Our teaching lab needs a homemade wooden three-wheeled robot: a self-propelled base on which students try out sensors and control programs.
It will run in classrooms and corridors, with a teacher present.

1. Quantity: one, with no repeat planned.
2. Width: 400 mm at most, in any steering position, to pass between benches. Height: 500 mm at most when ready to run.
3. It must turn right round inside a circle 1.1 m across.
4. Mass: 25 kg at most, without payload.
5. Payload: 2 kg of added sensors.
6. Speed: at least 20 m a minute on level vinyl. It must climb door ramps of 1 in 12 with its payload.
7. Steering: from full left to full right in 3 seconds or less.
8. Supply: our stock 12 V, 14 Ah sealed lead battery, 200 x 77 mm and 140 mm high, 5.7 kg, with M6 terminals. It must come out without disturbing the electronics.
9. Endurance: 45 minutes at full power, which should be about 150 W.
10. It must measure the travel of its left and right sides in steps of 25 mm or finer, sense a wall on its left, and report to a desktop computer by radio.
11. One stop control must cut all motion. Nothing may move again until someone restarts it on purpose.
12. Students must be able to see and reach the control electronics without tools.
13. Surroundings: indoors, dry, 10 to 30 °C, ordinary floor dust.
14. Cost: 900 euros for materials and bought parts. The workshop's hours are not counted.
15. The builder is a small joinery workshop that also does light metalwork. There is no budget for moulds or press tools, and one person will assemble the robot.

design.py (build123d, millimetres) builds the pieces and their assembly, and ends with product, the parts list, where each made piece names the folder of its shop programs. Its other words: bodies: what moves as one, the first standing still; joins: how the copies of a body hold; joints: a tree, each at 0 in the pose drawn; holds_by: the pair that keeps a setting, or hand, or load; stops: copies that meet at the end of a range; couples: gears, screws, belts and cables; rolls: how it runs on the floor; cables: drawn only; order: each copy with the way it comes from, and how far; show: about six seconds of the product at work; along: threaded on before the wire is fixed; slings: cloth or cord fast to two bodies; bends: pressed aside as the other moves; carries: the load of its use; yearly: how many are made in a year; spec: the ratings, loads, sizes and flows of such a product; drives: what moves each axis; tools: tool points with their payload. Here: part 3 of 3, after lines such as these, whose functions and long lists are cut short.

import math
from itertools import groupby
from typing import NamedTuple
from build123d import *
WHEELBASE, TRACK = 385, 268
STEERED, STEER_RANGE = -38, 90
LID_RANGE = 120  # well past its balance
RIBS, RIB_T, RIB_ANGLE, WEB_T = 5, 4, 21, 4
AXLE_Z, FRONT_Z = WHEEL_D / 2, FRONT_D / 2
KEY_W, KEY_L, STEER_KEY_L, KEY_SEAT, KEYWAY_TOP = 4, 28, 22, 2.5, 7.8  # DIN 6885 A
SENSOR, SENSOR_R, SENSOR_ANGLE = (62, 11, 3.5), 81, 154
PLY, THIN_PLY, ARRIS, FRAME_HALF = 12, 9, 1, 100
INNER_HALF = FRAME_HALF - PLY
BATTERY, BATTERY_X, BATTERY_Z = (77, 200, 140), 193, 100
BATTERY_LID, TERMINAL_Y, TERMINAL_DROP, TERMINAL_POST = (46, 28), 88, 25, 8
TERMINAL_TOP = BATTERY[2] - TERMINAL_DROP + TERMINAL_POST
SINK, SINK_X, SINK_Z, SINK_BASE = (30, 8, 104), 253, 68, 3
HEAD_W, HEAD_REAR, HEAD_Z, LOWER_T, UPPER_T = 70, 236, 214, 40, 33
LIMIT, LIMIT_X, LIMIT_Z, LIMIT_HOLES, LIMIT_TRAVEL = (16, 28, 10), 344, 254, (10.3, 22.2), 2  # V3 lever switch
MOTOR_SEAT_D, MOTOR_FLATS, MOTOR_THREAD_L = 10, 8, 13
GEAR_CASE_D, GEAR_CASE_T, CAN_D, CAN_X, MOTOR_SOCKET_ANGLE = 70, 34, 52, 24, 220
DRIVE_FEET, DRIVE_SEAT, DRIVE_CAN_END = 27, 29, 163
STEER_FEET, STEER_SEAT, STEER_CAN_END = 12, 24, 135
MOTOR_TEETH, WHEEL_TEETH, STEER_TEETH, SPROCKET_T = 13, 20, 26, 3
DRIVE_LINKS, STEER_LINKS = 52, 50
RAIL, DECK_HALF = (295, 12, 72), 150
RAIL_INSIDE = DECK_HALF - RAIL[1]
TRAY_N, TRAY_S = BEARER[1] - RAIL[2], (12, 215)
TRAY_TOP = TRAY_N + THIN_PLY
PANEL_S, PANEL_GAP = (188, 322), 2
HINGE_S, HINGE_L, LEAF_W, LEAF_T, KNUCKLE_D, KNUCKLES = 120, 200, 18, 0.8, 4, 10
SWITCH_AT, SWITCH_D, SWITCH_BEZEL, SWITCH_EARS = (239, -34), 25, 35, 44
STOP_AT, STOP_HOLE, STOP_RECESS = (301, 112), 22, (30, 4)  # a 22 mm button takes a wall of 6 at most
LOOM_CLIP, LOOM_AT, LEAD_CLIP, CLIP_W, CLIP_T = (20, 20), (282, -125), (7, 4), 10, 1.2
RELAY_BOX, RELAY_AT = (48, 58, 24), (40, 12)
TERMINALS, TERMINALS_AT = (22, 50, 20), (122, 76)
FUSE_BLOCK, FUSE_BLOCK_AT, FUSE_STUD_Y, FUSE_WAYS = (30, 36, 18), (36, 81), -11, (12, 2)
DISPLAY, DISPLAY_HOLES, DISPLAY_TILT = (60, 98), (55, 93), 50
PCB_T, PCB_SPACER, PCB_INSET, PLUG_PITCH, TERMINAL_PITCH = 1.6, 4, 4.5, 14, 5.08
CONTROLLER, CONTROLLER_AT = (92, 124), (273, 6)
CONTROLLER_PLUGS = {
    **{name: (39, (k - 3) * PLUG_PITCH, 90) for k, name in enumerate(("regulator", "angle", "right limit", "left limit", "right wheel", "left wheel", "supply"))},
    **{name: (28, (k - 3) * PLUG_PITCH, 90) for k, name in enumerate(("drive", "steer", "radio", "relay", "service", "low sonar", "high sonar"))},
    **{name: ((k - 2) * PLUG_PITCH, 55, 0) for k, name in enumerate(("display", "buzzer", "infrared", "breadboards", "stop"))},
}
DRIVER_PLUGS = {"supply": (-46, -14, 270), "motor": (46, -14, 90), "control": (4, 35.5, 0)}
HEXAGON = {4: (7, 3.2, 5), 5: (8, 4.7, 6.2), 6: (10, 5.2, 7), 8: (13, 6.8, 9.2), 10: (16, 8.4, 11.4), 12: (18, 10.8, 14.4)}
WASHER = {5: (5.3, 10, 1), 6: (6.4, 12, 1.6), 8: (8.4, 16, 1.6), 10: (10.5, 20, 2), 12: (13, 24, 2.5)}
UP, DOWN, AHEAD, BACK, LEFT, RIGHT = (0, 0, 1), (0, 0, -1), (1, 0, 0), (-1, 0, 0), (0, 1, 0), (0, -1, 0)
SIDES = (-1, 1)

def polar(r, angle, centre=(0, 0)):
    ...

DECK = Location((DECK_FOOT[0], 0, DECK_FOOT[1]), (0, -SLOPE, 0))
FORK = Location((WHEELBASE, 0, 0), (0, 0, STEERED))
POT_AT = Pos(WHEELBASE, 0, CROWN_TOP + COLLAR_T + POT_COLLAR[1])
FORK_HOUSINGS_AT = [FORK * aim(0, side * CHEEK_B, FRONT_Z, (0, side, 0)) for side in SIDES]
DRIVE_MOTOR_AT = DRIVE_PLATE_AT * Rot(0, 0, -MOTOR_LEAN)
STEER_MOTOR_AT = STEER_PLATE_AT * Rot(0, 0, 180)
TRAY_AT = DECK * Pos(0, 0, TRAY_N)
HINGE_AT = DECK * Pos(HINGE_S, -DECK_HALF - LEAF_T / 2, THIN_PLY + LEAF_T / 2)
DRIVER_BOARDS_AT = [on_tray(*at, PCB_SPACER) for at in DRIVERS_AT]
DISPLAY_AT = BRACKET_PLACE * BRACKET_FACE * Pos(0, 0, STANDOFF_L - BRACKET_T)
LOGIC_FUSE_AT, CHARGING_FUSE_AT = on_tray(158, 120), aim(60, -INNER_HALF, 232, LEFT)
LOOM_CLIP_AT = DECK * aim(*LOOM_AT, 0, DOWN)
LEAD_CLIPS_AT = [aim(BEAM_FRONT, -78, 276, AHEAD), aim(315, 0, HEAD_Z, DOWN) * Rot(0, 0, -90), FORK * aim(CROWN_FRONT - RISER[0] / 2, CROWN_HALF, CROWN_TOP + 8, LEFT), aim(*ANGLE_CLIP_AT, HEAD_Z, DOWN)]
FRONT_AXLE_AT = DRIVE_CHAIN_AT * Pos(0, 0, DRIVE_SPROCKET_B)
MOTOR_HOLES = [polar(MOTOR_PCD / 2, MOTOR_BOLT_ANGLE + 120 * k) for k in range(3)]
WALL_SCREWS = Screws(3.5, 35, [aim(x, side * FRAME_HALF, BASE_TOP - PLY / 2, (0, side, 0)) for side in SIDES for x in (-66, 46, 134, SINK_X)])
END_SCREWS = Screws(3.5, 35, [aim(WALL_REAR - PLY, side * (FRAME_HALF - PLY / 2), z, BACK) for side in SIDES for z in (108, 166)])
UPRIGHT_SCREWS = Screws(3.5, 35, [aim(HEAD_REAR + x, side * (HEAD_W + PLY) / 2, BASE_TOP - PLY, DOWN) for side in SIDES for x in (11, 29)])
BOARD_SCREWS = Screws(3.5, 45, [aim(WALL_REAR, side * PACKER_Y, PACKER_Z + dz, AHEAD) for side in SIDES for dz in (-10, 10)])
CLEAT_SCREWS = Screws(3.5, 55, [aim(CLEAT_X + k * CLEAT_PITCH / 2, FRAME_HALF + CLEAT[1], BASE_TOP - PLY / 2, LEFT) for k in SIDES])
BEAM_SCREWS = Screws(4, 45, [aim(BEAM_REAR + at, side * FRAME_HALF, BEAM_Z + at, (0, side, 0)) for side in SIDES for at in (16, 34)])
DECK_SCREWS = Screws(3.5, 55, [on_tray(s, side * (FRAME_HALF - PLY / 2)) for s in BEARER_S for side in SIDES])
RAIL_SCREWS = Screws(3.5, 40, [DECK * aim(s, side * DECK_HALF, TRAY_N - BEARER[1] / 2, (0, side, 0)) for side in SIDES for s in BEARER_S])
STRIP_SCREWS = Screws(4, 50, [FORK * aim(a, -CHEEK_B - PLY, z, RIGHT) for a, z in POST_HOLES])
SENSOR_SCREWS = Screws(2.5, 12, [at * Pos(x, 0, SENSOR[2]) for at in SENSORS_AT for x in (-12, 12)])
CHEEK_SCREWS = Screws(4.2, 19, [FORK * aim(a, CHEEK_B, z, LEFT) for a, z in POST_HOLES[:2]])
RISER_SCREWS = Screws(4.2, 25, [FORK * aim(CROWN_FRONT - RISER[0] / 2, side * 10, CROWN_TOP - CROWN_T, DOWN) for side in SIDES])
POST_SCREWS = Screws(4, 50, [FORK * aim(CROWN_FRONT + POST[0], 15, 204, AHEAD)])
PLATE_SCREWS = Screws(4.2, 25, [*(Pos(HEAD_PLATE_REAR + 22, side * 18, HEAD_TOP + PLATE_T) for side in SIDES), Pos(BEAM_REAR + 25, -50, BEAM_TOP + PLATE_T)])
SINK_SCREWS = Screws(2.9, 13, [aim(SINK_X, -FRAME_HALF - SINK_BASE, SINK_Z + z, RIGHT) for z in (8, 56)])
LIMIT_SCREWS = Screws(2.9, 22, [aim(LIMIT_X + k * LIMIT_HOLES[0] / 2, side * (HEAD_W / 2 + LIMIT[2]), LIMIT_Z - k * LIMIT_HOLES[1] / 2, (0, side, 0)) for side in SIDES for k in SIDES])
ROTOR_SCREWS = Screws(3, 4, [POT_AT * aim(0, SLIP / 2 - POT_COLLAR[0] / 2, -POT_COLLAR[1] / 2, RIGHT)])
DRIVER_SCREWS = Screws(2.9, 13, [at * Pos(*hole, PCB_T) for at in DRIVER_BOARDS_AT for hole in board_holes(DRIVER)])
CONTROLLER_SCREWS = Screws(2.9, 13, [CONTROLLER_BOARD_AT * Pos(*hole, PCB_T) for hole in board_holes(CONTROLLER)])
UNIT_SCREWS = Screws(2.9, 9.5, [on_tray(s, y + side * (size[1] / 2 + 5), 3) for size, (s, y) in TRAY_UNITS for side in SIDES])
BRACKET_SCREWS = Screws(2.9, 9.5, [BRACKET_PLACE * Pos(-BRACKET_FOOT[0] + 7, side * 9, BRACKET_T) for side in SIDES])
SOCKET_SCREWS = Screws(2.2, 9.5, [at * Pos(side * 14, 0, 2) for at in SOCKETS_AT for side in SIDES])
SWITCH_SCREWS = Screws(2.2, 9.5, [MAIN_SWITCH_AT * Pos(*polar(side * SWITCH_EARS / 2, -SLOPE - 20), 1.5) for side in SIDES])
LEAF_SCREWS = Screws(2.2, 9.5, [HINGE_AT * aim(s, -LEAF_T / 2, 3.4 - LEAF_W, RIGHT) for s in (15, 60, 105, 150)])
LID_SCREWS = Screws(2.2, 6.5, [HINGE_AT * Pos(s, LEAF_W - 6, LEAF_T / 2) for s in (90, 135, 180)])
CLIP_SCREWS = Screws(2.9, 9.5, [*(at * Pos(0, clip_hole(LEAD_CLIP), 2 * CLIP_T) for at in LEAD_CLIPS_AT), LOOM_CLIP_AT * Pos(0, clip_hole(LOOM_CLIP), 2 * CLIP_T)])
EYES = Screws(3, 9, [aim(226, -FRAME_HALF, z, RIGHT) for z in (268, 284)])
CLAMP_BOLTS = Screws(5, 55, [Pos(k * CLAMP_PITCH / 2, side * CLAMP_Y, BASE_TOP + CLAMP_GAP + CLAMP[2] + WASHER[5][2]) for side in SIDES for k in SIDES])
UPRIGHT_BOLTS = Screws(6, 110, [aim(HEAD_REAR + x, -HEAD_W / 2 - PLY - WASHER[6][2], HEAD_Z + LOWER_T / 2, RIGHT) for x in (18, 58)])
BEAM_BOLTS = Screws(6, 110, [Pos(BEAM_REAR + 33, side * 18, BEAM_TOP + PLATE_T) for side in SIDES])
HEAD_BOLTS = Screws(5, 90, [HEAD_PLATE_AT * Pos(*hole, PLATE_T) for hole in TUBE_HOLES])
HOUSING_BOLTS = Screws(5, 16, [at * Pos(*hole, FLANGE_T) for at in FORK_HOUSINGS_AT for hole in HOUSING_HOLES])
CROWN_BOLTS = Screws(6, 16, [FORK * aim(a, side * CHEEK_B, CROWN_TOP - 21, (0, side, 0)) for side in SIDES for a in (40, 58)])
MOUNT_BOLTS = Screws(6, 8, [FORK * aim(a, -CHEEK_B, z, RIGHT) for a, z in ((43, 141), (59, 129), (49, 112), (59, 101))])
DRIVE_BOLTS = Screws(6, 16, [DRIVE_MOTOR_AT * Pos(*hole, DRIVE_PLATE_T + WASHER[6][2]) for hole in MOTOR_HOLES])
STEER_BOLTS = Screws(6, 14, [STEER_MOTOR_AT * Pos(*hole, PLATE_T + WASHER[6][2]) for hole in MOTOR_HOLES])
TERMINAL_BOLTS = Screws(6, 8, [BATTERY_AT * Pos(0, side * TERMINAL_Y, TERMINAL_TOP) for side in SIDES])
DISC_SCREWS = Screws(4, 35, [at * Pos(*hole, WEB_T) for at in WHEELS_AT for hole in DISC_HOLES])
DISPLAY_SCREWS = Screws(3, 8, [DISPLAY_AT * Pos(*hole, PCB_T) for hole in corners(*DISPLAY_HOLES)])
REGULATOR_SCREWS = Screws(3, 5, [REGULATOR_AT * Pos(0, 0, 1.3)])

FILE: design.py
def copies(name, first=1, last=None):
    """Names of copies: copies("Spacer", 2) are the first two, copies("Spacer", 3, 5) the third to the fifth."""
    first, last = (1, first) if last is None else (first, last)
    return [f"{name}-{k}" for k in range(first, last + 1)]


def point(place, *offset):
    return [round(v, 3) for v in (place * Pos(*offset)).position]


def way(place, sign=1):
    return [round(sign * v, 5) for v in Plane(place).z_dir]


def put(names, direction, travel=40):
    return {"put": [names] if isinstance(names, str) else names, "from": list(direction), "travel": travel}


def drive_in(name, screws, first=1, last=None):
    """One step for each run of these screws that goes in from the same side."""
    steps = []
    for k in range(first, (last or len(screws.places)) + 1):
        direction = way(screws.places[k - 1])
        if steps and steps[-1]["from"] == direction:
            steps[-1]["put"].append(f"{name}-{k}")
        else:
            steps.append(put(f"{name}-{k}", direction, screws.length + 3))
    return steps


def group(name, *steps):
    return {"group": name, "steps": list(steps)}


def bearing(k):
    return [f"Bearing outer ring-{k}", f"Bearing inner ring-{k}"]


def housing_group(k):
    return group(f"housing {k}", {"put": [f"Bearing housing-{k}"]}, put(bearing(k + 2), way(FORK_HOUSINGS_AT[k - 1], -1), 15))


def motor_group(name, k, place, bolts):
    out = way(place)
    return [put([f"{name}-1", f"{name} cover-1", f"{name} shaft-1"], way(place, -1), 50), put(copies("M6 washer", 3 * k + 4, 3 * k + 6), out), *drive_in(f"{name} bolt", bolts), *(put(f"{piece}-{k}", out) for piece in ("Motor sprocket", "M8 washer", "M8 lock nut"))]


def made(name, material, finish):
    return {name: {"folder": name.lower().replace(" ", "_"), "material": material, "finish": finish}}


def bought(name, sold_as, finish, material, grams, **more):
    return {name: {"bought": sold_as, "finish": finish, "material": material, "grams": grams, **more}}


def standard(kind, sets, **more):
    return {name: {"bought": f"{kind}{screws.d}x{screws.length}", **more} for name, screws in sets.items()}


def thread(d, pitch, start, end, male=True):
    return {"male": male, "d": d, "pitch": pitch, "from": list(start), "to": list(end)}


NEAR, FAR, FORWARD, NORMAL = way(FRONT_AXLE_AT), way(FRONT_AXLE_AT, -1), way(FORK * Rot(0, 90, 0)), way(DECK)
PINE, PLYWOOD, STEEL = ("pine", "pine"), ("plywood", "pine"), ("mild steel S235", "zinc steel")
REAR_WHEEL, FRONT_WHEEL = "solid rubber wheel 200 x 52, plain bore 20", "solid rubber drive wheel 150 x 40, aluminium centre, keyed bore 12"
DRIVE_MOTOR, STEER_MOTOR_NAME = "worm gear motor 12 V 7 A, 2.8 Nm at 85 rpm, self-locking", "worm gear motor 12 V 5 A, 6 Nm at 25 rpm"
BATTERY_NAME, HINGE = "sealed lead-acid battery 12 V 14 Ah", "piano hinge 36 x 200"
POT, MICROSWITCH = "hollow-shaft potentiometer 10k with torque arm, bore 17", "lever microswitch V3, 12 V 5 A"
FUSES = {"Fuse holder": 30, "Logic fuse holder": 3, "Charging fuse holder": 7.5}
MOTOR_THREADS = [thread(6, 1, (*hole, 0), (*hole, -12), False) for hole in MOTOR_HOLES]
ROTOR_THREAD = thread(3, 0.5, *(point(POT_AT.inverse() * ROTOR_SCREWS.places[0], 0, 0, z) for z in (0, -ROTOR_SCREWS.length)), False)
SHAFT_THREAD = [thread(8, 1.25, (0, 0, SPROCKET_T), (0, 0, SPROCKET_T + MOTOR_THREAD_L))]

pieces = {
    **made("Base plate", *PLYWOOD), **made("Right wall", *PLYWOOD), **made("Left wall", *PLYWOOD), **made("Upright", *PLYWOOD),
    **made("Tray", *PLYWOOD), **made("Panel", *PLYWOOD), **made("Side strip", *PLYWOOD),
    **made("End board", *PINE), **made("Packer", *PINE), **made("Rear board", *PINE), **made("Cross beam", *PINE),
    **made("Lower head block", *PINE), **made("Upper head block", *PINE), **made("Deck bearer", *PINE),
    **made("Right rail", *PINE), **made("Left rail", *PINE), **made("Fork post", *PINE), **made("Fork riser", *PINE), **made("Battery stop", *PINE), **made("Battery cleat", *PINE),
    **made("Stop dowel", "steel C45", "zinc steel"), **made("Axle clamp", "beech", "beech"),
    **made("Head plate", *STEEL), **made("Steering motor plate", *STEEL), **made("Fork crown", *STEEL), **made("Fork cheek", *STEEL),
    **made("Drive motor plate", "mild steel S235", "black paint"),
    **made("Motor sprocket", "steel C45", "blackened steel"), **made("Wheel sprocket", "steel C45", "blackened steel"),
    **made("Steering sprocket", "structural steel S355", "zinc steel"), **made("Steering hub", "structural steel S355", "zinc steel"),
    **made("Kingpin", "alloy steel 42CrMo4", "steel"), **made("Drive axle", "steel C45", "steel"), **made("Rear axle", "steel C45", "steel"),
    **made("Spacer", "free-cutting steel 11SMnPb30", "zinc steel"), **made("Wheel spacer", "free-cutting steel 11SMnPb30", "zinc steel"), **made("Distance tube", *STEEL),

    **made("Bearing housing", "aluminium 6061-T6", "aluminium"), **made("Head tube", "aluminium 6061-T6", "aluminium"),
    **made("Heat sink", "aluminium 6063-T6", "aluminium"), **made("Code disc", "aluminium 5052-H32", "aluminium"), **made("Display bracket", "aluminium 5052-H32", "aluminium"),
    **made("Battery pad", "rubber", "black rubber"), **made("Controller board", "FR4", "#2f62c0 plastic"), **made("Driver board", "FR4", "#2c6b3c plastic"),
    "Bearing outer ring": {"bought": "BEARING 6201"}, "Bearing inner ring": {"bought": "BEARING 6201"},
    **bought("Key", f"parallel key DIN 6885 A 4x4x{KEY_L}", "steel", "steel", 3), **bought("Steering key", f"parallel key DIN 6885 A 4x4x{STEER_KEY_L}", "steel", "steel", 3),
    **bought("Rear wheel", REAR_WHEEL, "#1d1f26 plastic", "PP", 300), **bought("Rear tyre", REAR_WHEEL, "#505356 rubber", "rubber", 1050),
    **bought("Front wheel", FRONT_WHEEL, "#1d1f26 paint", "aluminium A380", 290), **bought("Front tyre", FRONT_WHEEL, "#2b2c30 rubber", "rubber", 430),
    **bought("Drive motor", DRIVE_MOTOR, "#17151c paint", "steel", 1380, threads=MOTOR_THREADS), **bought("Drive motor cover", DRIVE_MOTOR, "#55535a paint", "steel", 45),
    **bought("Drive motor shaft", DRIVE_MOTOR, "steel", "steel", 90, threads=SHAFT_THREAD),
    **bought("Steering motor", STEER_MOTOR_NAME, "#17151c paint", "steel", 1150, threads=MOTOR_THREADS), **bought("Steering motor cover", STEER_MOTOR_NAME, "#55535a paint", "steel", 45),
    **bought("Steering motor shaft", STEER_MOTOR_NAME, "steel", "steel", 90, threads=SHAFT_THREAD),
    **bought("Drive chain", f"roller chain 081, {DRIVE_LINKS} links with connecting link", "blackened steel", "steel", 185), **bought("Steering chain", f"roller chain 081, {STEER_LINKS} links with connecting link", "blackened steel", "steel", 178),
    **bought("Fixed leaf", HINGE, "#2a2a2a paint", "steel", 32), **bought("Moving leaf", HINGE, "#1c1c1c paint", "steel", 27),
    **bought("Battery", BATTERY_NAME, "#e5260f plastic", "ABS", 5400),
    **bought("Battery lid", BATTERY_NAME, "#303236 plastic", "ABS", 300, threads=[thread(6, 1, (0, side * TERMINAL_Y, TERMINAL_TOP), (0, side * TERMINAL_Y, TERMINAL_TOP - 10), False) for side in SIDES]),
    **bought("Battery strap", "webbing strap 25 mm with cam buckle", "black fabric", "fabric", 40),
    **{name: {"bought": f"inline blade fuse holder with {amps} A fuse", "finish": "#5d6068 plastic", "material": "PA6", "grams": 15} for name, amps in FUSES.items()},
    **bought("Main switch", "round main switch 12 V 50 A with M5 studs and pilot lamp", "#14141a plastic", "PA6", 35),
    **bought("Stop button", "latching stop button 22 mm, 1 NC, 12 V 3 A", "red plastic", "PA6", 45, threads=[thread(STOP_HOLE, 1.5, (0, 0, 0), (0, 0, -18))]),
    **bought("Stop button nut", "ring nut M22x1.5", "black plastic", "PA6", 3, threads=[thread(STOP_HOLE, 1.5, (0, 0, 0), (0, 0, 5), False)]),
    **bought("Stay cord", "braided cord 3 mm", "white fabric", "fabric", 1),
    **bought("Main relay", "power relay 12 V 70 A with 9.5 load tabs and coil diode", "#e4e2cc plastic", "PA6", 90),
    **bought("Fuse block", "blade fuse block 12 V, 2 ways, with a 10 A and a 7.5 A fuse", "#5d6068 plastic", "PA6", 35),
    **bought("Radio modem", "serial radio modem 5 V 0.3 W", "#8f948f paint", "aluminium", 70),
    **bought("Terminal block", "terminal block 4 way, bridged in pairs, 12 V 57 A", "white plastic", "PA6", 45),
    **bought("Display", "LCD module 20 x 4, I2C, 5 V 0.2 W", "#5f6d5c plastic", "FR4", 75),
    **bought("Breadboard", "solderless breadboard strip 84 x 22, self-adhesive", "white plastic", "ABS", 20),
    **bought("Buzzer", "piezo buzzer 5 V 0.05 W", "chrome", "steel", 10),
    **bought("Infrared ranger", "infrared ranger 5 V 0.15 W", "#26344a plastic", "ABS", 6),
    **bought("Sonar", "ultrasonic ranger 5 V 0.1 W", "#6b6f76 plastic", "ABS", 35),
    **bought("Wheel sensor", "reflective optical sensor 5 V 0.1 W", "#2c3036 plastic", "ABS", 8),
    **bought("Limit switch", MICROSWITCH, "black plastic", "PBT-GF30", 7), **bought("Limit switch lever", MICROSWITCH, "steel", "stainless spring steel 301", 1, flexible=True),
    **bought("Potentiometer", POT, "black plastic", "PBT-GF30", 10), **bought("Potentiometer rotor", POT, "brass", "brass C360", 20, threads=[ROTOR_THREAD]),
    **bought("Regulator", "voltage regulator 7805 TO-220, 5 V 1 A", "black plastic", "epoxy", 2),
    **bought("Regulator capacitor", "ceramic capacitor 330 nF 50 V, radial, lead pitch 2.54", "#e3b422 plastic", "epoxy", 0.2),
    **bought("Charging socket", "keyed two-pole socket XT60, 12 V 30 A", "#5566a8 plastic", "PA6", 6), **bought("Service socket", "keyed two-pole socket XT30, used at 5 V 0.5 A", "#70757c plastic", "PA6", 3),
    **bought("Cable eye", "screw eye 3 x 9, eye 14", "zinc steel", "steel", 3, threads=[thread(EYES.d, -1.35, (0, 0, 0), (0, 0, -EYES.length))]),
    **bought("Lead clip", "nylon P-clip 7 x 4", "black plastic", "PA6", 1), **bought("Loom clip", "nylon P-clip 20 x 20", "black plastic", "PA6", 2),
    **bought("Board spacer", "nylon spacer 3.2 x 6 x 5", "white plastic", "PA6", 0.1), **bought("Disc spacer", "nylon spacer 4.3 x 8 x 22", "black plastic", "PA6", 0.9),
    **bought("Wood dowel", "fluted beech dowel 6 x 35", "beech", "beech", 0.7), **bought("Crown washer", "large washer ISO 7093, 13 x 37 x 3", "zinc steel", "steel", 22),
    "Display standoff": {"bought": "STANDOFF M3x8"}, "Torque pin": {"bought": "ISO2338 4x16"},
    **standard("WOOD ", {"Wall screw": WALL_SCREWS, "End board screw": END_SCREWS, "Upright screw": UPRIGHT_SCREWS, "Rear board screw": BOARD_SCREWS, "Cleat screw": CLEAT_SCREWS, "Beam screw": BEAM_SCREWS, "Deck screw": DECK_SCREWS, "Rail screw": RAIL_SCREWS, "Strip screw": STRIP_SCREWS, "Post screw": POST_SCREWS, "Sensor screw": SENSOR_SCREWS}),
    **standard("TAPPING ", {"Cheek screw": CHEEK_SCREWS, "Riser screw": RISER_SCREWS, "Plate screw": PLATE_SCREWS, "Sink screw": SINK_SCREWS, "Limit switch screw": LIMIT_SCREWS, "Driver screw": DRIVER_SCREWS, "Controller screw": CONTROLLER_SCREWS, "Tray screw": UNIT_SCREWS, "Bracket screw": BRACKET_SCREWS, "Socket screw": SOCKET_SCREWS, "Switch screw": SWITCH_SCREWS, "Hinge screw": LEAF_SCREWS, "Panel screw": LID_SCREWS, "Clip screw": CLIP_SCREWS}),
    **standard("ISO7045 M", {"Disc screw": DISC_SCREWS}, finish="blackened steel"),
    **standard("ISO7045 M", {"Display screw": DISPLAY_SCREWS, "Regulator screw": REGULATOR_SCREWS}),
    **standard("ISO4017 M", {"Clamp bolt": CLAMP_BOLTS, "Upright bolt": UPRIGHT_BOLTS, "Beam bolt": BEAM_BOLTS, "Crown bolt": CROWN_BOLTS, "Motor plate bolt": MOUNT_BOLTS, "Drive motor bolt": DRIVE_BOLTS, "Steering motor bolt": STEER_BOLTS, "Terminal bolt": TERMINAL_BOLTS}),
    **standard("ISO4026 M", {"Rotor screw": ROTOR_SCREWS}),
    **standard("ISO4762 M", {"Head bolt": HEAD_BOLTS, "Housing bolt": HOUSING_BOLTS}),
    **{f"M{d} washer": {"bought": f"ISO7089 M{d}"} for d in WASHER},
    **{f"M{d} lock nut": {"bought": f"ISO10511 M{d}"} for d in HEXAGON},
}

order = [
    {"put": ["Base plate-1"]},
    put(copies("Upright", 2), UP), *drive_in("Upright screw", UPRIGHT_SCREWS),
    put("Lower head block-1", UP, 50), put("Stop dowel-1", RIGHT, 100),
    put(copies("M6 washer", 2), RIGHT), *drive_in("Upright bolt", UPRIGHT_BOLTS), put(copies("M6 washer", 3, 4), LEFT), put(copies("M6 lock nut", 2), LEFT),
    put("Cross beam-1", UP),
    group("steering drive", {"put": ["Steering motor plate-1"]}, *motor_group("Steering motor", 2, STEER_MOTOR_AT, STEER_BOLTS)),
    put("@steering drive", UP, 80), *drive_in("Beam bolt", BEAM_BOLTS), put(copies("M6 washer", 5, 6), DOWN), put(copies("M6 lock nut", 3, 4), DOWN),
    put(copies("Wood dowel", 2), RIGHT), put(copies("Wood dowel", 3, 4), LEFT), put("Right wall-1", RIGHT), put("Left wall-1", LEFT), *drive_in("Wall screw", WALL_SCREWS), *drive_in("Beam screw", BEAM_SCREWS),
    put("End board-1", BACK), *drive_in("End board screw", END_SCREWS),
    put(["Charging socket-1", "Service socket-1"], BACK), *drive_in("Socket screw", SOCKET_SCREWS),
    put(copies("Wood dowel", 5, 8), BACK), put(copies("Packer", 2), BACK), put("Rear board-1", BACK), *drive_in("Rear board screw", BOARD_SCREWS),
    group("head tube", {"put": ["Head tube-1"]}, put(bearing(1), DOWN, 15), put("Torque pin-1", DOWN, 20)), put("@head tube", DOWN, 100),
    put("Upper head block-1", UP, 60), put("Head plate-1", UP), *drive_in("Plate screw", PLATE_SCREWS),
    *drive_in("Head bolt", HEAD_BOLTS), put(copies("M5 lock nut", 5, 8), DOWN),
    put(["Limit switch-1", "Limit switch lever-1"], RIGHT), put(["Limit switch-2", "Limit switch lever-2"], LEFT), *drive_in("Limit switch screw", LIMIT_SCREWS),
    put("Lead clip-1", AHEAD), put(["Lead clip-2", "Lead clip-4"], DOWN), *drive_in("Clip screw", CLIP_SCREWS, 1, 2), *drive_in("Clip screw", CLIP_SCREWS, 4, 4), put("Charging fuse holder-1", LEFT),
    housing_group(1), housing_group(2),
    group(
        "right cheek", {"put": ["Drive motor plate-1"]}, put("Fork cheek-1", NEAR), *drive_in("Motor plate bolt", MOUNT_BOLTS),
        put("@housing 1", NEAR), *drive_in("Housing bolt", HOUSING_BOLTS, 1, 4), put(copies("M5 lock nut", 9, 12), FAR),
    ),
    group("left cheek", {"put": ["Fork cheek-2"]}, put("@housing 2", FAR), *drive_in("Housing bolt", HOUSING_BOLTS, 5, 8), put(copies("M5 lock nut", 13, 16), NEAR)),
    group("front wheel", {"put": ["Front wheel-1", "Front tyre-1"]}),
    group(
        "fork", {"put": ["Fork crown-1"]},
        put("Kingpin-1", UP), put("Crown washer-1", DOWN), put("M12 lock nut-4", DOWN), put(["Potentiometer-1", "Potentiometer rotor-1"], UP, 180),
        put("Fork riser-1", UP), *drive_in("Riser screw", RISER_SCREWS),
        put("@left cheek", FAR), *drive_in("Crown bolt", CROWN_BOLTS, 3, 4), put(copies("M6 lock nut", 7, 8), NEAR, 12),
        put("Drive axle-1", FAR, 130), put("Spacer-1", NEAR, 120), put("Key-1", way(FRONT_AXLE_AT * Rot(-90, 0, 0)), 10), put("@front wheel", NEAR, 110), put("Spacer-2", NEAR, 70),
        put("@right cheek", NEAR, 60), *drive_in("Crown bolt", CROWN_BOLTS, 1, 2), {"put": copies("M6 lock nut", 5, 6), "path": [[10 * v for v in FAR], [70 * v for v in FORWARD]]},
        put("Fork post-1", FORWARD), *drive_in("Post screw", POST_SCREWS), *drive_in("Cheek screw", CHEEK_SCREWS), put("Lead clip-3", FAR), *drive_in("Clip screw", CLIP_SCREWS, 3, 3),
        *(put(name, NEAR) for name in ("Spacer-3", "Wheel sprocket-1", "M12 washer-3", "M12 lock nut-3", "Side strip-1")),
        *drive_in("Strip screw", STRIP_SCREWS), *motor_group("Drive motor", 1, DRIVE_MOTOR_AT, DRIVE_BOLTS), {"put": ["Drive chain-1"], "in_place": "wound"},
    ),
    put("@fork", DOWN, 200), put("Distance tube-1", UP, 150), put(bearing(2), UP, 80), put("Steering key-1", FAR, 10),
    group("steering sprocket", {"put": ["Steering hub-1"]}, put("Steering sprocket-1", UP)),
    *(put(name, UP, 70) for name in ("@steering sprocket", "M10 washer-1", "M10 lock nut-1")),
    put("Rotor screw-1", RIGHT, 10), {"put": ["Steering chain-1"], "in_place": "wound"},
    put("Rear axle-1", RIGHT, 280), put(copies("Axle clamp", 2), UP), put(copies("M5 washer", 4), UP), *drive_in("Clamp bolt", CLAMP_BOLTS),
    put(copies("M5 washer", 5, 8), DOWN), put(copies("M5 lock nut", 4), DOWN),
    put("Wheel sensor-1", RIGHT), put("Wheel sensor-2", LEFT), *drive_in("Sensor screw", SENSOR_SCREWS),
    *(step for k, out, back, five in ((1, RIGHT, LEFT, (1, RIBS)), (2, LEFT, RIGHT, (RIBS + 1, 2 * RIBS))) for step in (
        group(f"rear wheel {k}", {"put": [f"Rear wheel-{k}", f"Rear tyre-{k}"]}, *drive_in("Disc screw", DISC_SCREWS, *five), put(copies("Disc spacer", *five), back), put(f"Code disc-{k}", back), put(copies("M4 lock nut", *five), back)),
        *(put(name, out, 70) for name in (f"Wheel spacer-{k}", f"@rear wheel {k}", f"M12 washer-{k}", f"M12 lock nut-{k}")),
    )),
    group("regulator", {"put": ["Heat sink-1"]}, put("Regulator-1", LEFT), *drive_in("Regulator screw", REGULATOR_SCREWS), put("Regulator capacitor-1", LEFT)),
    put("@regulator", RIGHT), *drive_in("Sink screw", SINK_SCREWS), *drive_in("Cable eye", EYES),
    {"put": ["Battery pad-1"], "path": [[0, 0, 12], [0, -200, 0]]}, put(copies("Wood dowel", 9, 10), RIGHT), put("Battery stop-1", RIGHT),
    group("battery", {"put": ["Battery-1", "Battery lid-1"]}, *drive_in("Terminal bolt", TERMINAL_BOLTS), put("Fuse holder-1", RIGHT)),
    put("@battery", LEFT, 230), put("Battery cleat-1", LEFT), *drive_in("Cleat screw", CLEAT_SCREWS), {"put": ["Battery strap-1"], "in_place": "threaded"},
    put(copies("Deck bearer", 2), NORMAL), put("Tray-1", NORMAL), *drive_in("Deck screw", DECK_SCREWS),
    put("Right rail-1", RIGHT), put("Left rail-1", LEFT), *drive_in("Rail screw", RAIL_SCREWS),
    put(copies("Sonar", 2), RIGHT, 20), put("Main switch-1", RIGHT), *drive_in("Switch screw", SWITCH_SCREWS),
    put(["Main relay-1", "Radio modem-1", "Terminal block-1", "Fuse block-1", "Logic fuse holder-1"], NORMAL), *drive_in("Tray screw", UNIT_SCREWS),
    put(copies("Board spacer", 8), NORMAL), put(copies("Driver board", 2), NORMAL), *drive_in("Driver screw", DRIVER_SCREWS),
    group("panel", {"put": ["Panel-1"]}, put("Loom clip-1", way(LOOM_CLIP_AT)), *drive_in("Clip screw", CLIP_SCREWS, 5, 5)),
    put("@panel", NORMAL), put(["Fixed leaf-1", "Moving leaf-1"], NORMAL), *drive_in("Hinge screw", LEAF_SCREWS), *drive_in("Panel screw", LID_SCREWS),
    put(copies("Board spacer", 9, 12), NORMAL), put("Controller board-1", NORMAL), *drive_in("Controller screw", CONTROLLER_SCREWS),
    put([*copies("Breadboard", 3), "Buzzer-1", "Infrared ranger-1", "Stop button-1"], NORMAL, 50), put("Stop button nut-1", way(DECK, -1), 35),
    group("display bracket", {"put": ["Display bracket-1"]}, put(copies("Display standoff", 4), way(DISPLAY_AT, -1), 12)),
    put("@display bracket", NORMAL), *drive_in("Bracket screw", BRACKET_SCREWS), put("Display-1", way(DISPLAY_AT)), *drive_in("Display screw", DISPLAY_SCREWS),
    {"put": ["Stay cord-1"], "in_place": "tied"},
]

# ---- Wiring
# Rails: battery 12 V, through the 30 A fuse and the main switch's studs to the terminal block, in 4 mm2 wire;
#   motor supply 12 V, 12 A at rated load, from the main relay's 9.5 tab to the fuse block's stud, in 4 mm2;
#   from there one fuse and one 2.5 mm2 pair for each driver, and 2.5 mm2 on to its motor;
#   controller supply 12 V 0.7 A, from the terminal block through the 3 A fuse to a JST VH plug, in 0.75 mm2;
#   logic 5 V 0.25 A, from the regulator on the heat sink, behind the controller's 1 A fuse; signal cores are 0.25 mm2;
#   service 5 V 0.5 A, from its own step-down converter on the controller and a JST VH plug to the XT30 socket, behind a 0.5 A fuse and a diode that lets nothing back in;
#   charging 14 V 4 A, from the XT60 socket through the 7.5 A fuse to the battery's side of the main switch, in two cores of 0.75 mm2 a pole.
# Drive motor (7 A, 20 A stalled): driver 1 and the 10 A fuse, by the two white leads round the steering head.
# Steering motor (5 A, 12 A stalled): driver 2 and the 7.5 A fuse, by the blue and brown leads. Each motor's worm is its brake and needs no lead.
# Each driver measures its current, and after 0.3 s of stall holds it to the motor's rating.
# Stop button: at the controller's plug "stop". It drops a self-holding relay there, which feeds the main relay's coil at the plug "relay",
#   and so cuts both motors; they stay cut when it is released, until the start button on the controller is pressed.
# Each driver, sensor, limit switch and module has the controller's plug of its own name, and one lead to it.
# At the controller the drivers' and the buzzer's leads end in JST XA plugs, and the sensors' and limit switches' in JST XH.
# Lugs and the plugs on the leads' ends are not drawn
POWER_D, MOTOR_D, LEAD_D, PAIR_D, CORE_D, TWIST = 3.6, 3, 3, 2, 1.7, 36
RED, BLACK, WHITE, YELLOW, ORANGE, BLUE, BROWN, GREY, PURPLE = (f"{colour} plastic" for colour in ("#c0281e", "#1a1a1a", "#e9e8df", "#e3b422", "#e07b2a", "#2f56b8", "#6b4226", "#8b8f98", "#6d4a96"))
leg = lambda body, place: lambda *points: [(body, point(place, *at)) for at in points]
frame, deck, lid, fork = leg("frame", Location()), leg("frame", DECK), leg("panel", DECK), leg("fork", FORK)


def wire(d, finish, route):
    return {"d": d, "finish": finish, "through": [list(stop) for stop in route]}


def twisted(finishes, route, d=CORE_D):
    """Cores laid round each other along a route; they run straight where it passes from one body to the next."""
    r, cores, turn, side = 0.52 * d / math.sin(math.pi / len(finishes)), [[] for _ in finishes], 0, Vector(1, 2, 3)
    for body, stops in groupby(route, lambda stop: stop[0]):
        curve = Edge.make_spline([Vector(at) for _, at in stops])
        steps = math.ceil(4 * curve.length / TWIST)
        for k in range(steps + 1):
            middle, along = curve @ (k / steps), curve % (k / steps)
            side, turn = (side - along * side.dot(along)).normalized(), turn + 90 * bool(k)
            for n, core in enumerate(cores):
                u, v = polar(r, turn + 360 * n / len(cores))
                core.append((body, [round(c, 2) for c in middle + side * u + along.cross(side) * v]))
    return [wire(d, finish, core) for finish, core in zip(finishes, cores)]


def plug(name, pole=0):
    """Down into a plug of the controller: into its middle, or to one of its two poles."""
    x, y, heading = CONTROLLER_PLUGS[name]
    s, y = polar((2 if name == "supply" else 1.25) * pole, heading, (CONTROLLER_AT[0] + x, CONTROLLER_AT[1] + y))
    return lid((s, y, THIN_PLY + 19), (s, y, THIN_PLY + PCB_SPACER + PCB_T + 1))


def to_plug(name, k, pole=0):
    """Through place k of the loom's clip, across under the panel, and up round its front edge."""
    x, y, _ = CONTROLLER_PLUGS[name]
    inner, edge, row = x < 30, PANEL_S[1], k // 4
    gripped = LOOM_AT[1] + 4.6 * (k % 4 - 1.5), -4.3 - 4.6 * row
    s, y, n = edge - 15 - y / 8, CONTROLLER_AT[1] + y + inner * PLUG_PITCH / 2 + 1.25 * pole, -6 - 3 * row
    clip = lid(*((LOOM_AT[0] + ahead, *gripped) for ahead in (-7, 0, 7)), (s - 3, gripped[0] + 11, n), (s, gripped[0] + 34, n))
    return clip + lid((s + 1, y - 22, n), (s + 11, y - 4, n), (edge + 8, y, -2), (edge + 14, y, 17), (edge + 3 - 6 * inner, y - 3 * inner, 36 + 4 * inner)) + plug(name, pole)


def lane(k, name, pole=0):
    """From the tray along the hinge, between the panel and the main switch's top, to a plug."""
    y, n = -RAIL_INSIDE + 4 + 4.5 * (k % 4), -4 - 5 * (k // 4)
    return deck((PANEL_S[0] + 6, y, n), (PANEL_S[0] + 45, y, n - 2)) + to_plug(name, k, pole)


def eyes(k, name):
    """Up through both cable eyes, and in a slack bend behind the rail's top end to a plug."""
    x, y = polar(3.6, 72 * k, (226, -FRAME_HALF - 9.5))
    return frame((x, y, 266), (x, y, 286), (x - 2, y - 2, 316), (x - 14, y - 9, 340), (x - 36, y - 13, 340), (168, y - 14, 319), (148, y - 14, 319), (138, y - 14, 333)) + to_plug(name, 11 + k)


def clipped(k, pole, body="frame"):
    return leg(body, LEAD_CLIPS_AT[k])(*((x, 1.6 * pole, CLIP_T + LEAD_CLIP[1] / 2) for x in (-7, 0, 7)))


def to_drive_motor(pole):
    """Clipped to the beam, under the head and to the riser; between the last two it lies slack round the kingpin's left side."""
    down = frame((299 + 2 * pole, -59, 262), (305 + 2 * pole, -58, 235), (306 + 2 * pole, -54, 209), (311 + 2 * pole, -36, 200))
    loop = frame((323 + 2 * pole, 31, 205)) + fork((-20, 47 + 2 * pole, 195), (20, 42 + 2 * pole, 194))
    up = fork((77 - 2 * pole, 37, 203 + 2 * pole), (81 - 3 * pole, 46, 224)) + motor_pole("fork", DRIVE_MOTOR_AT, DRIVE_FEET, pole, (4, pole, -11))
    return clipped(0, pole) + down + clipped(1, pole) + loop + clipped(2, -pole, "fork") + up


def wheel_lead(side):
    x, z = polar(SENSOR_R - SENSOR[0] / 2 - 8, SENSOR_ANGLE, (0, AXLE_Z))
    return frame((x - 8, side * (FRAME_HALF + 4), z + 4), (x - 1, side * FRAME_HALF, z + 0.5), (x, side * (INNER_HALF - 1), z))


def terminal(driver, name, pole):
    """The mouth of a driver's screw terminal."""
    x, y, _ = DRIVER_PLUGS[name]
    return leg("frame", DRIVER_BOARDS_AT[driver])(*((x + math.copysign(out, x), y + pole * TERMINAL_PITCH / 2, PCB_T + 4) for out in (1, 9)))


def control(driver):
    return leg("frame", DRIVER_BOARDS_AT[driver])(*((*DRIVER_PLUGS["control"][:2], PCB_T + up) for up in (1, 14)))


def block(way_no, side):
    """The terminal block's ways 0 and 1 carry 12 V, and 2 and 3 the return."""
    return deck(*((TERMINALS_AT[0] + side * out, TERMINALS_AT[1] + 12 * (way_no - 1.5), TRAY_TOP + 9) for out in (7, 16)))


def relay_tab(k):
    """The main relay's tabs 0 and 1 are its coil, 2 its output and 3 its input."""
    return deck((RELAY_AT[0] + RELAY_BOX[0] / 2 + 7, RELAY_AT[1] + 12 * (k - 1.5), TRAY_TOP + 10))


def fuse_tab(driver):
    return deck(*((FUSE_BLOCK_AT[0] + FUSE_BLOCK[0] / 2 + out, FUSE_BLOCK_AT[1] + FUSE_WAYS[driver], TRAY_TOP + 10) for out in (7, 14)))


def motor_pole(body, place, feet, pole, *offsets):
    socket = place * Rot(0, 0, MOTOR_SOCKET_ANGLE) * Pos(GEAR_CASE_D / 2 + 4, 4 * pole, 12 - feet - GEAR_CASE_T)
    return leg(body, socket)(*offsets, (0, 0, 0))


fuse_stud = deck(*((FUSE_BLOCK_AT[0] + out, FUSE_BLOCK_AT[1] + FUSE_STUD_Y - out / 3, TRAY_TOP + FUSE_BLOCK[2] + 4) for out in (18, 2)))
switch_stud = lambda k: deck((SWITCH_AT[0], -DECK_HALF + 35, SWITCH_AT[1] + 6 * k))
battery_pole = lambda side: frame(*((BATTERY_X, side * (TERMINAL_Y + out), BATTERY_Z + TERMINAL_TOP + 1) for out in (5, 18)))
fused = lambda place, side: leg("frame", place)((side * 20, 0, 6), (side * 29, 0, 6))
back = lambda route: route[::-1]

cables = [
    wire(POWER_D, RED, battery_pole(-1) + frame((204, -123, 224), (232, -131, 220), (256, -126, 212), (255, -109, 204), (233, -106, 202))),
    wire(POWER_D, RED, frame((193, -106, 202), (178, -107, 203), (148, -109, 211), (121, -109, 231), (118, -111, 275)) + switch_stud(-1)),
    wire(POWER_D, RED, switch_stud(1) + deck((239, -100, -32), (238, -80, -37), (230, 0, -35), (214, 58, -29), (170, 70, -28)) + back(block(1, 1))),
    wire(POWER_D, BLACK, battery_pole(1) + frame((178, 121, 225), (150, 112, 226), (140, 84, 231), (132, 62, 243), (104, 55, 266)) + deck((200, 55, -42), (190, 64, -21), (165, 81, -24)) + back(block(2, 1))),
    wire(POWER_D, RED, block(0, -1) + deck((90, 42, -28)) + relay_tab(3)),
    wire(POWER_D, RED, relay_tab(2) + deck((80, 21, -25), (80, 34, -18), (68, 54, -15)) + fuse_stud),
    wire(MOTOR_D, RED, fuse_tab(1) + deck((77, 72, -25), (83, 48, -13), (85, 14, -12), (84, -10, -22)) + back(terminal(1, "supply", -1))),
    wire(MOTOR_D, RED, fuse_tab(0) + deck((78, 80, -20), (83, 50, -8), (84, 10, -6), (83, -45, -8), (82, -92, -20)) + back(terminal(0, "supply", -1))),
    wire(MOTOR_D, BLACK, block(2, -1) + deck((92, 66, -20), (88, 25, -17), (85, -1, -18)) + back(terminal(1, "supply", 1))),
    wire(MOTOR_D, BLACK, block(3, -1) + deck((90, 80, -15), (90, 20, -8), (89, -55, -14), (85, -86, -24)) + back(terminal(0, "supply", 1))),
    # the drive motor's leads stand out beside the head, clear of all that the fork sweeps
    wire(MOTOR_D, WHITE, terminal(0, "motor", 1) + deck((235, -100, -18), (278, -102, -27), (306, -114, -27)) + frame((192, -137, 366), (216, -146, 366), (251, -152, 353), (279, -156, 328), (294, -154, 297), (295, -142, 273), (292, -122, 267), (294, -102, 275)) + to_drive_motor(1)),
    wire(MOTOR_D, WHITE, terminal(0, "motor", -1) + deck((235, -105, -18), (276, -107, -30), (300, -118, -33)) + frame((204, -139, 351), (237, -142, 331), (264, -138, 301), (283, -126, 272), (293, -104, 270)) + to_drive_motor(-1)),
    *(
        wire(MOTOR_D, colour, terminal(1, "motor", pole) + frame((145, 10 + 3 * pole, 324), (188, 20 + 3 * pole, 313), (214 - 2 * pole, 6 + 2 * pole, 299)) + motor_pole("frame", STEER_MOTOR_AT, STEER_FEET, pole, (2, 2, 14)))
        for pole, colour in zip(SIDES, (BROWN, BLUE))
    ),
    # charging, and the controller's supply
    *twisted((YELLOW, RED), frame((-114, 14, 168), (-115, 11, 155), (-119, 0, 147), (-123, -11, 157), (-122, -14, 194), (-116, -44, 200), (-112, -76, 224), (-88, -78, 214), (-55, -72, 192), (-5, -77, 202)) + back(fused(CHARGING_FUSE_AT, -1)), PAIR_D),
    *twisted((YELLOW, RED), fused(CHARGING_FUSE_AT, 1) + frame((106, -88, 221), (123, -104, 230), (130, -108, 256), (130, -109, 290)) + switch_stud(-1), PAIR_D),
    *twisted((YELLOW, BLACK), frame((-114, 22, 168), (-113, 18, 148), (-115, 20, 137), (-120, 30, 132), (-123, 39, 142), (-120, 44, 192), (-114, 56, 214), (-112, 30, 226), (-110, -8, 212), (-92, -14, 198), (-65, 22, 204), (-22, 58, 210)) + deck((82, 62, -64), (83, 63, -40), (92, 82, -24)) + back(block(3, -1)), PAIR_D),
    wire(PAIR_D, RED, block(0, 1) + deck((156, 64, -18), (180, 94, -15), (197, 112, -21)) + back(fused(LOGIC_FUSE_AT, 1))),
    wire(PAIR_D, RED, fused(LOGIC_FUSE_AT, -1) + deck((119, 116, -22), (124, 100, -8), (144, 66, -6), (167, -10, -6), (180, -60, -5), (180, -108, -8)) + lane(7, "supply", -1)),
    wire(PAIR_D, BLACK, block(3, 1) + deck((160, 80, -14), (172, -10, -6), (178, -60, -8), (178, -116, -10)) + lane(8, "supply", 1)),
    *twisted((YELLOW, RED, ORANGE), control(0) + deck((146, -68, -3), (165, -104, -3)) + lane(3, "drive")),
    *twisted((RED, WHITE, BROWN), control(1) + deck((146, 14, 0), (153, -50, 6), (160, -108, 3)) + lane(2, "steer")),
    *twisted((YELLOW, RED, YELLOW, BLACK), deck((74, -72, -24), (88, -71, -12), (102, -76, 4), (118, -98, 26), (138, -112, 28), (156, -119, 8), (174, -123, -2)) + lane(6, "radio")),
    *(wire(CORE_D, PURPLE, relay_tab(k) + deck((78, 10 * k - 10, -14), (72 + 8 * k, -40, -2 + 4 * k), (100, -88 + 4 * k, -3), (160, -118 + 3 * k, -8)) + lane(1 + 4 * k, "relay", 2 * k - 1)) for k in (0, 1)),
    wire(LEAD_D, WHITE, deck((38, 120, 3), (37, 114, 15), (24, 84, 10), (3, 30, -8), (-9, -51, -10), (8, -104, -10), (45, -127, -9), (120, -134, -7)) + lane(4, "low sonar")),
    wire(LEAD_D, WHITE, deck((88, 120, 3), (88, 112, 16), (81, 66, 7), (61, -20, 2), (62, -96, 2), (90, -123, 2), (135, -130, 1)) + lane(0, "high sonar")),
    # the sonars fire in turn by a link between them, and the lower one also reports straight to the radio
    *twisted((PURPLE, ORANGE, GREY), deck((44, 114, -1), (45, 100, -2), (52, 76, -5), (72, 72, -3), (88, 94, -4), (93, 114, -1))),
    *twisted((PURPLE, WHITE, RED), deck((74, -62, -22), (83, -58, -14), (76, -36, -1), (66, 6, -4), (54, 42, -8), (32, 60, -7), (27, 86, -5), (32, 114, -1))),
    *twisted((YELLOW, BLACK, YELLOW), wheel_lead(-1) + frame((-30, -70, 135), (10, -66, 156), (62, -82, 180), (117, -110, 187), (159, -116, 215), (196, -116, 238)) + eyes(3, "right wheel")),
    *twisted((YELLOW, RED, YELLOW), wheel_lead(1) + frame((-32, 68, 135), (10, 10, 170), (75, -70, 205), (120, -103, 227), (168, -108, 243), (204, -109, 248)) + eyes(2, "left wheel")),
    *twisted((RED, BLACK, ORANGE), frame((SINK_X, -97.4, 169), (SINK_X, -98, 184), (246, -99, 220), (231, -105, 248)) + eyes(1, "regulator")),
    *twisted((RED, BROWN, BLACK), frame((369, -8, 200), (359, -11, 202)) + back(clipped(3, 0)) + frame((315, -19, 211), (302, -25, 205), (297, -40, 191), (293, -62, 199), (288, -88, 228), (270, -106, 243), (240, -109, 249)) + eyes(0, "angle")),
    *twisted((BROWN, BLACK), frame((331, -40, LIMIT_Z), (320, -50, 256), (300, -72, 246), (280, -106, 237), (242, -114, 244)) + eyes(4, "right limit")),
    *twisted((BROWN, BLACK), frame((331, 40, LIMIT_Z), (320, 50, 258), (304, 56, 285), (284, 56, 310), (235, 50, 312), (175, 10, 322), (160, -12, 318), (146, -40, 296), (136, -72, 316), (128, -104, 330)) + to_plug("left limit", 10)),
    *twisted((WHITE, WHITE), back(plug("service")) + lid((292, 0, 52), (262, -50, 80), (220, -60, 74), (172, -48, 42)) + deck((81, -101, 13), (38, -126, 3), (2, -128, -12)) + frame((-128, -140, 214), (-154, -152, 183), (-162, -100, 127), (-172, -17, 61), (-190, 52, 20), (-202, 80, 21), (-205, 80, 46), (-196, 58, 82), (-170, 32, 150), (-150, -8, 192), (-130, -25, 207), (-120, -35, 194), (-121, -39, 168), (-119, -36, 151), (-114, -28, 153), (-113, -26, 168)), LEAD_D),
    # on the panel
    *twisted((BLUE, WHITE, RED, BLACK), back(plug("display")) + lid((243, 68, 44)) + leg("panel", DISPLAY_AT)((8, DISPLAY[1] / 2 + 9, 1), (10, DISPLAY[1] / 2 - 1, 1))),
    *twisted((YELLOW, RED), back(plug("buzzer")) + lid((272, 44, 38), (280, -10, 38), (262, -56, 35), (220, -76, 35), (189, -51, 35), (154, -28, 34), (142, 27, 34), (165, 92, 35), (198, 110, 38), (207, 76, 37), (190, 72, 22), (190, 106, 16), (199, 128, 14))),
    *twisted((BLUE, GREY, BLACK), back(plug("infrared")) + lid((271, 76, 38), (260, 110, 31), (251, 132, 19))),
    *twisted((PURPLE, ORANGE, RED, BLACK), back(plug("breadboards")) + lid((284, 78, 39), (277, 103, 31), (275, 108, 18))),
    wire(LEAD_D, GREY, lid((212, 108, 18), (210, 101, 30), (201, 45, 27), (201, -20, 26), (214, -72, 28), (238, -114, 26), (268, -116, 29), (281, -93, 31), (282, -84, 18))),
    wire(CORE_D, BLUE, lid((214, -58, 18), (216, -60, 26), (234, -72, 31), (250, -80, 26), (252, -81, 18))),
    *twisted((WHITE, ORANGE), lid((240, -87, 18), (238, -98, 34), (222, -136, 30)) + deck((200, -158, 14), (184, -158, -4), (177, -156, -19), (194, -156, -45), (210, -156, -41), (223, -152.5, -28)), 1.1),  # the main switch's pilot lamp
    *(wire(CORE_D, RED, back(plug("stop", k)) + lid((316, 70 + 2 * k, 37), (332, 80 + 2 * k, 12), (330, 94 + 2 * k, -24), (312, STOP_AT[1] + 5 * k, -47), (STOP_AT[0], STOP_AT[1] + 5 * k, -34))) for k in SIDES),
]

SHOW_RUN = 500
DISC_FIXINGS = ("Disc screw", "Disc spacer", "M4 lock nut")
DRIVE_RATIO, STEER_RATIO = WHEEL_TEETH / MOTOR_TEETH, STEER_TEETH / MOTOR_TEETH

glued = [
    *((f"Upright-{k}", "Base plate-1") for k in (1, 2)), *((wall, other) for wall in ("Right wall-1", "Left wall-1") for other in ("Base plate-1", "Cross beam-1", "End board-1")),
    *((f"Packer-{k}", "Rear board-1") for k in (1, 2)), ("Stop dowel-1", "Lower head block-1"), ("Fork post-1", "Fork riser-1"),
    *((dowel, "Base plate-1") for dowel in copies("Wood dowel", 4) + copies("Wood dowel", 9, 10)), *((dowel, "End board-1") for dowel in copies("Wood dowel", 5, 8)),
    ("Battery stop-1", "Right wall-1"), ("Right rail-1", "Tray-1"), ("Left rail-1", "Tray-1"),
    ("Upper head block-1", "Lower head block-1"), ("Head tube-1", "Lower head block-1"), ("Head tube-1", "Upper head block-1"),  # the tube with epoxy
    ("Battery pad-1", "Base plate-1"), *((sonar, "Left rail-1") for sonar in copies("Sonar", 2)),
    ("Fuse holder-1", "Battery-1"), ("Logic fuse holder-1", "Tray-1"), ("Charging fuse holder-1", "Right wall-1"),  # on hook-and-loop pads
    *((name, "Panel-1") for name in (*copies("Breadboard", 3), "Buzzer-1", "Infrared ranger-1")),
]

product = {
    "name": "Wooden tricycle robot",
    "yearly": 1,
    "pieces": pieces,
    "bodies": {
        "frame": ["Base plate-1"],
        "fork": [
            "Kingpin-1", "Fork crown-1", *copies("Fork cheek", 2), "Fork post-1", "Fork riser-1", "Side strip-1", "Drive motor plate-1", "Drive motor-1", "Drive motor cover-1", "Drive chain-1",
            *copies("Bearing housing", 2), *copies("Bearing outer ring", 3, 4), *copies("Bearing inner ring", 2), "Distance tube-1", "Potentiometer rotor-1", "Rotor screw-1", "Steering key-1", "Steering hub-1", "Steering sprocket-1",
            "M10 washer-1", "M10 lock nut-1", "Crown washer-1", "M12 lock nut-4", *copies("Strip screw", 3), "Post screw-1", *copies("Cheek screw", 2), *copies("Riser screw", 2),
            *copies("Crown bolt", 4), *copies("M6 lock nut", 5, 8), *copies("Housing bolt", 8), *copies("M5 lock nut", 9, 16), *copies("Drive motor bolt", 3), *copies("M6 washer", 7, 9),
            *copies("Motor plate bolt", 4), "Lead clip-3", "Clip screw-3",
        ],
        "front wheel": ["Drive axle-1", "Key-1", "Front wheel-1", "Front tyre-1", *copies("Bearing inner ring", 3, 4), *copies("Spacer", 3), "Wheel sprocket-1", "M12 washer-3", "M12 lock nut-3"],
        "drive shaft": ["Drive motor shaft-1", "Motor sprocket-1", "M8 washer-1", "M8 lock nut-1"],
        "steering shaft": ["Steering motor shaft-1", "Motor sprocket-2", "M8 washer-2", "M8 lock nut-2"],
        "right wheel": ["Rear wheel-1", "Rear tyre-1", "Code disc-1", *(copy for name in DISC_FIXINGS for copy in copies(name, RIBS))],
        "left wheel": ["Rear wheel-2", "Rear tyre-2", "Code disc-2", *(copy for name in DISC_FIXINGS for copy in copies(name, RIBS + 1, 2 * RIBS))],
        "panel": [
            "Panel-1", "Moving leaf-1", *copies("Panel screw", 3), "Controller board-1", *copies("Controller screw", 4), *copies("Board spacer", 9, 12), "Display bracket-1", *copies("Display standoff", 4), *copies("Bracket screw", 2),
            "Display-1", *copies("Display screw", 4), *copies("Breadboard", 3), "Buzzer-1", "Infrared ranger-1", "Stop button-1", "Stop button nut-1", "Loom clip-1", "Clip screw-5",
        ],
    },
    "joins": [
        *([*pair, "glue"] for pair in glued),
        *([ring, "Head tube-1", "press"] for ring in (*copies("Bearing outer ring", 2), "Torque pin-1")),
        *([standoff, "Display bracket-1", "press"] for standoff in copies("Display standoff", 4)),
        ["Steering hub-1", "Steering sprocket-1", "weld"],  # a TIG fillet round the hexagon
        ["Regulator capacitor-1", "Regulator-1", "solder"],
        ["Battery strap-1", "Battery-1", "tie"],  # drawn tight by its cam buckle
        ["Stay cord-1", "Panel-1", "tie"], ["Stay cord-1", "Tray-1", "tie"],
    ],
    "joints": [
        {"name": "steer", "type": "hinge", "on": "frame", "moves": "fork", "at": [WHEELBASE, 0, HEAD_Z], "axis": UP, "range": [-STEER_RANGE - STEERED, STEER_RANGE - STEERED]},
        {"name": "drive", "type": "hinge", "on": "fork", "moves": "front wheel", "at": [WHEELBASE, 0, FRONT_Z], "axis": FAR},
        {"name": "drive motor", "type": "hinge", "on": "fork", "moves": "drive shaft", "at": point(DRIVE_MOTOR_AT, 0, 0, 0), "axis": FAR},
        {"name": "steering motor", "type": "hinge", "on": "frame", "moves": "steering shaft", "at": point(STEER_MOTOR_AT, 0, 0, 0), "axis": UP},
        {"name": "right wheel", "type": "hinge", "on": "frame", "moves": "right wheel", "at": [0, -TRACK / 2, AXLE_Z], "axis": LEFT},
        {"name": "left wheel", "type": "hinge", "on": "frame", "moves": "left wheel", "at": [0, TRACK / 2, AXLE_Z], "axis": LEFT},
        {"name": "panel", "type": "hinge", "on": "frame", "moves": "panel", "at": point(HINGE_AT, HINGE_L / 2, 0, 0), "axis": way(DECK * Rot(0, 90, 0)), "range": [0, LID_RANGE], "holds_by": "hand"},
    ],
    "stops": [{"joint": "panel", "at": 0, "between": ["Panel-1", "Left rail-1"]}],
    "bends": [[lever, "Fork riser-1"] for lever in copies("Limit switch lever", 2)],
    "slings": [["Stay cord-1", "frame", "panel"]],
    "couples": [  # each chain is laid round its sprockets and closed by its connecting link, which is not drawn
        {"follows": "drive motor", "drive": "drive", "between": ["Motor sprocket-1", "Wheel sprocket-1"], "belt": "Drive chain-1"},
        {"follows": "steering motor", "drive": "steer", "between": ["Motor sprocket-2", "Steering sprocket-1"], "belt": "Steering chain-1"},
    ],
    # The peaks are the stall torques. Both worms are 45% efficient and lock themselves.
    "drives": [
        {"joint": "steer", "by": ["Steering motor-1", "Steering motor shaft-1"], "rated": 10, "peak": 24, "speed": 25 * 6 / STEER_RATIO, "brake": True},
        {"joint": "drive", "by": ["Drive motor-1", "Drive motor shaft-1"], "rated": 4, "peak": 12, "speed": round(85 * 6 / DRIVE_RATIO), "brake": True},
    ],
    "rolls": {"along": AHEAD, "wheels": [["drive", "Front tyre-1"], ["right wheel", "Rear tyre-1"], ["left wheel", "Rear tyre-2"]], "driven_by": "drive"},
    "tools": [{"on": "Tray-1", "at": point(TRAY_AT, sum(TRAY_S) / 2, 0, THIN_PLY), "payload_kg": 2}],
    "carries": [{"on": ["Tray-1"], "newtons": 20}],
    "cables": cables,
    "order": order,
    "show": [
        {"move": {"steer": -STEERED}, "seconds": 0.6},
        {"move": {"drive": math.degrees(SHOW_RUN / FRONT_Z)}, "seconds": 1.4},
        {"move": {"steer": STEER_RANGE - STEERED}, "seconds": 1},
        {"move": {"steer": -STEERED}, "seconds": 1},
        {"move": {"drive": 0}, "seconds": 1.4},
        {"move": {"steer": 0, "panel": 60}, "seconds": 0.7},
        {"move": {"panel": 0}, "seconds": 0.5},
    ],
    "spec": {"grams": 20000, "volts": 12, "watts": 150, "run_hours": 0.75},
}
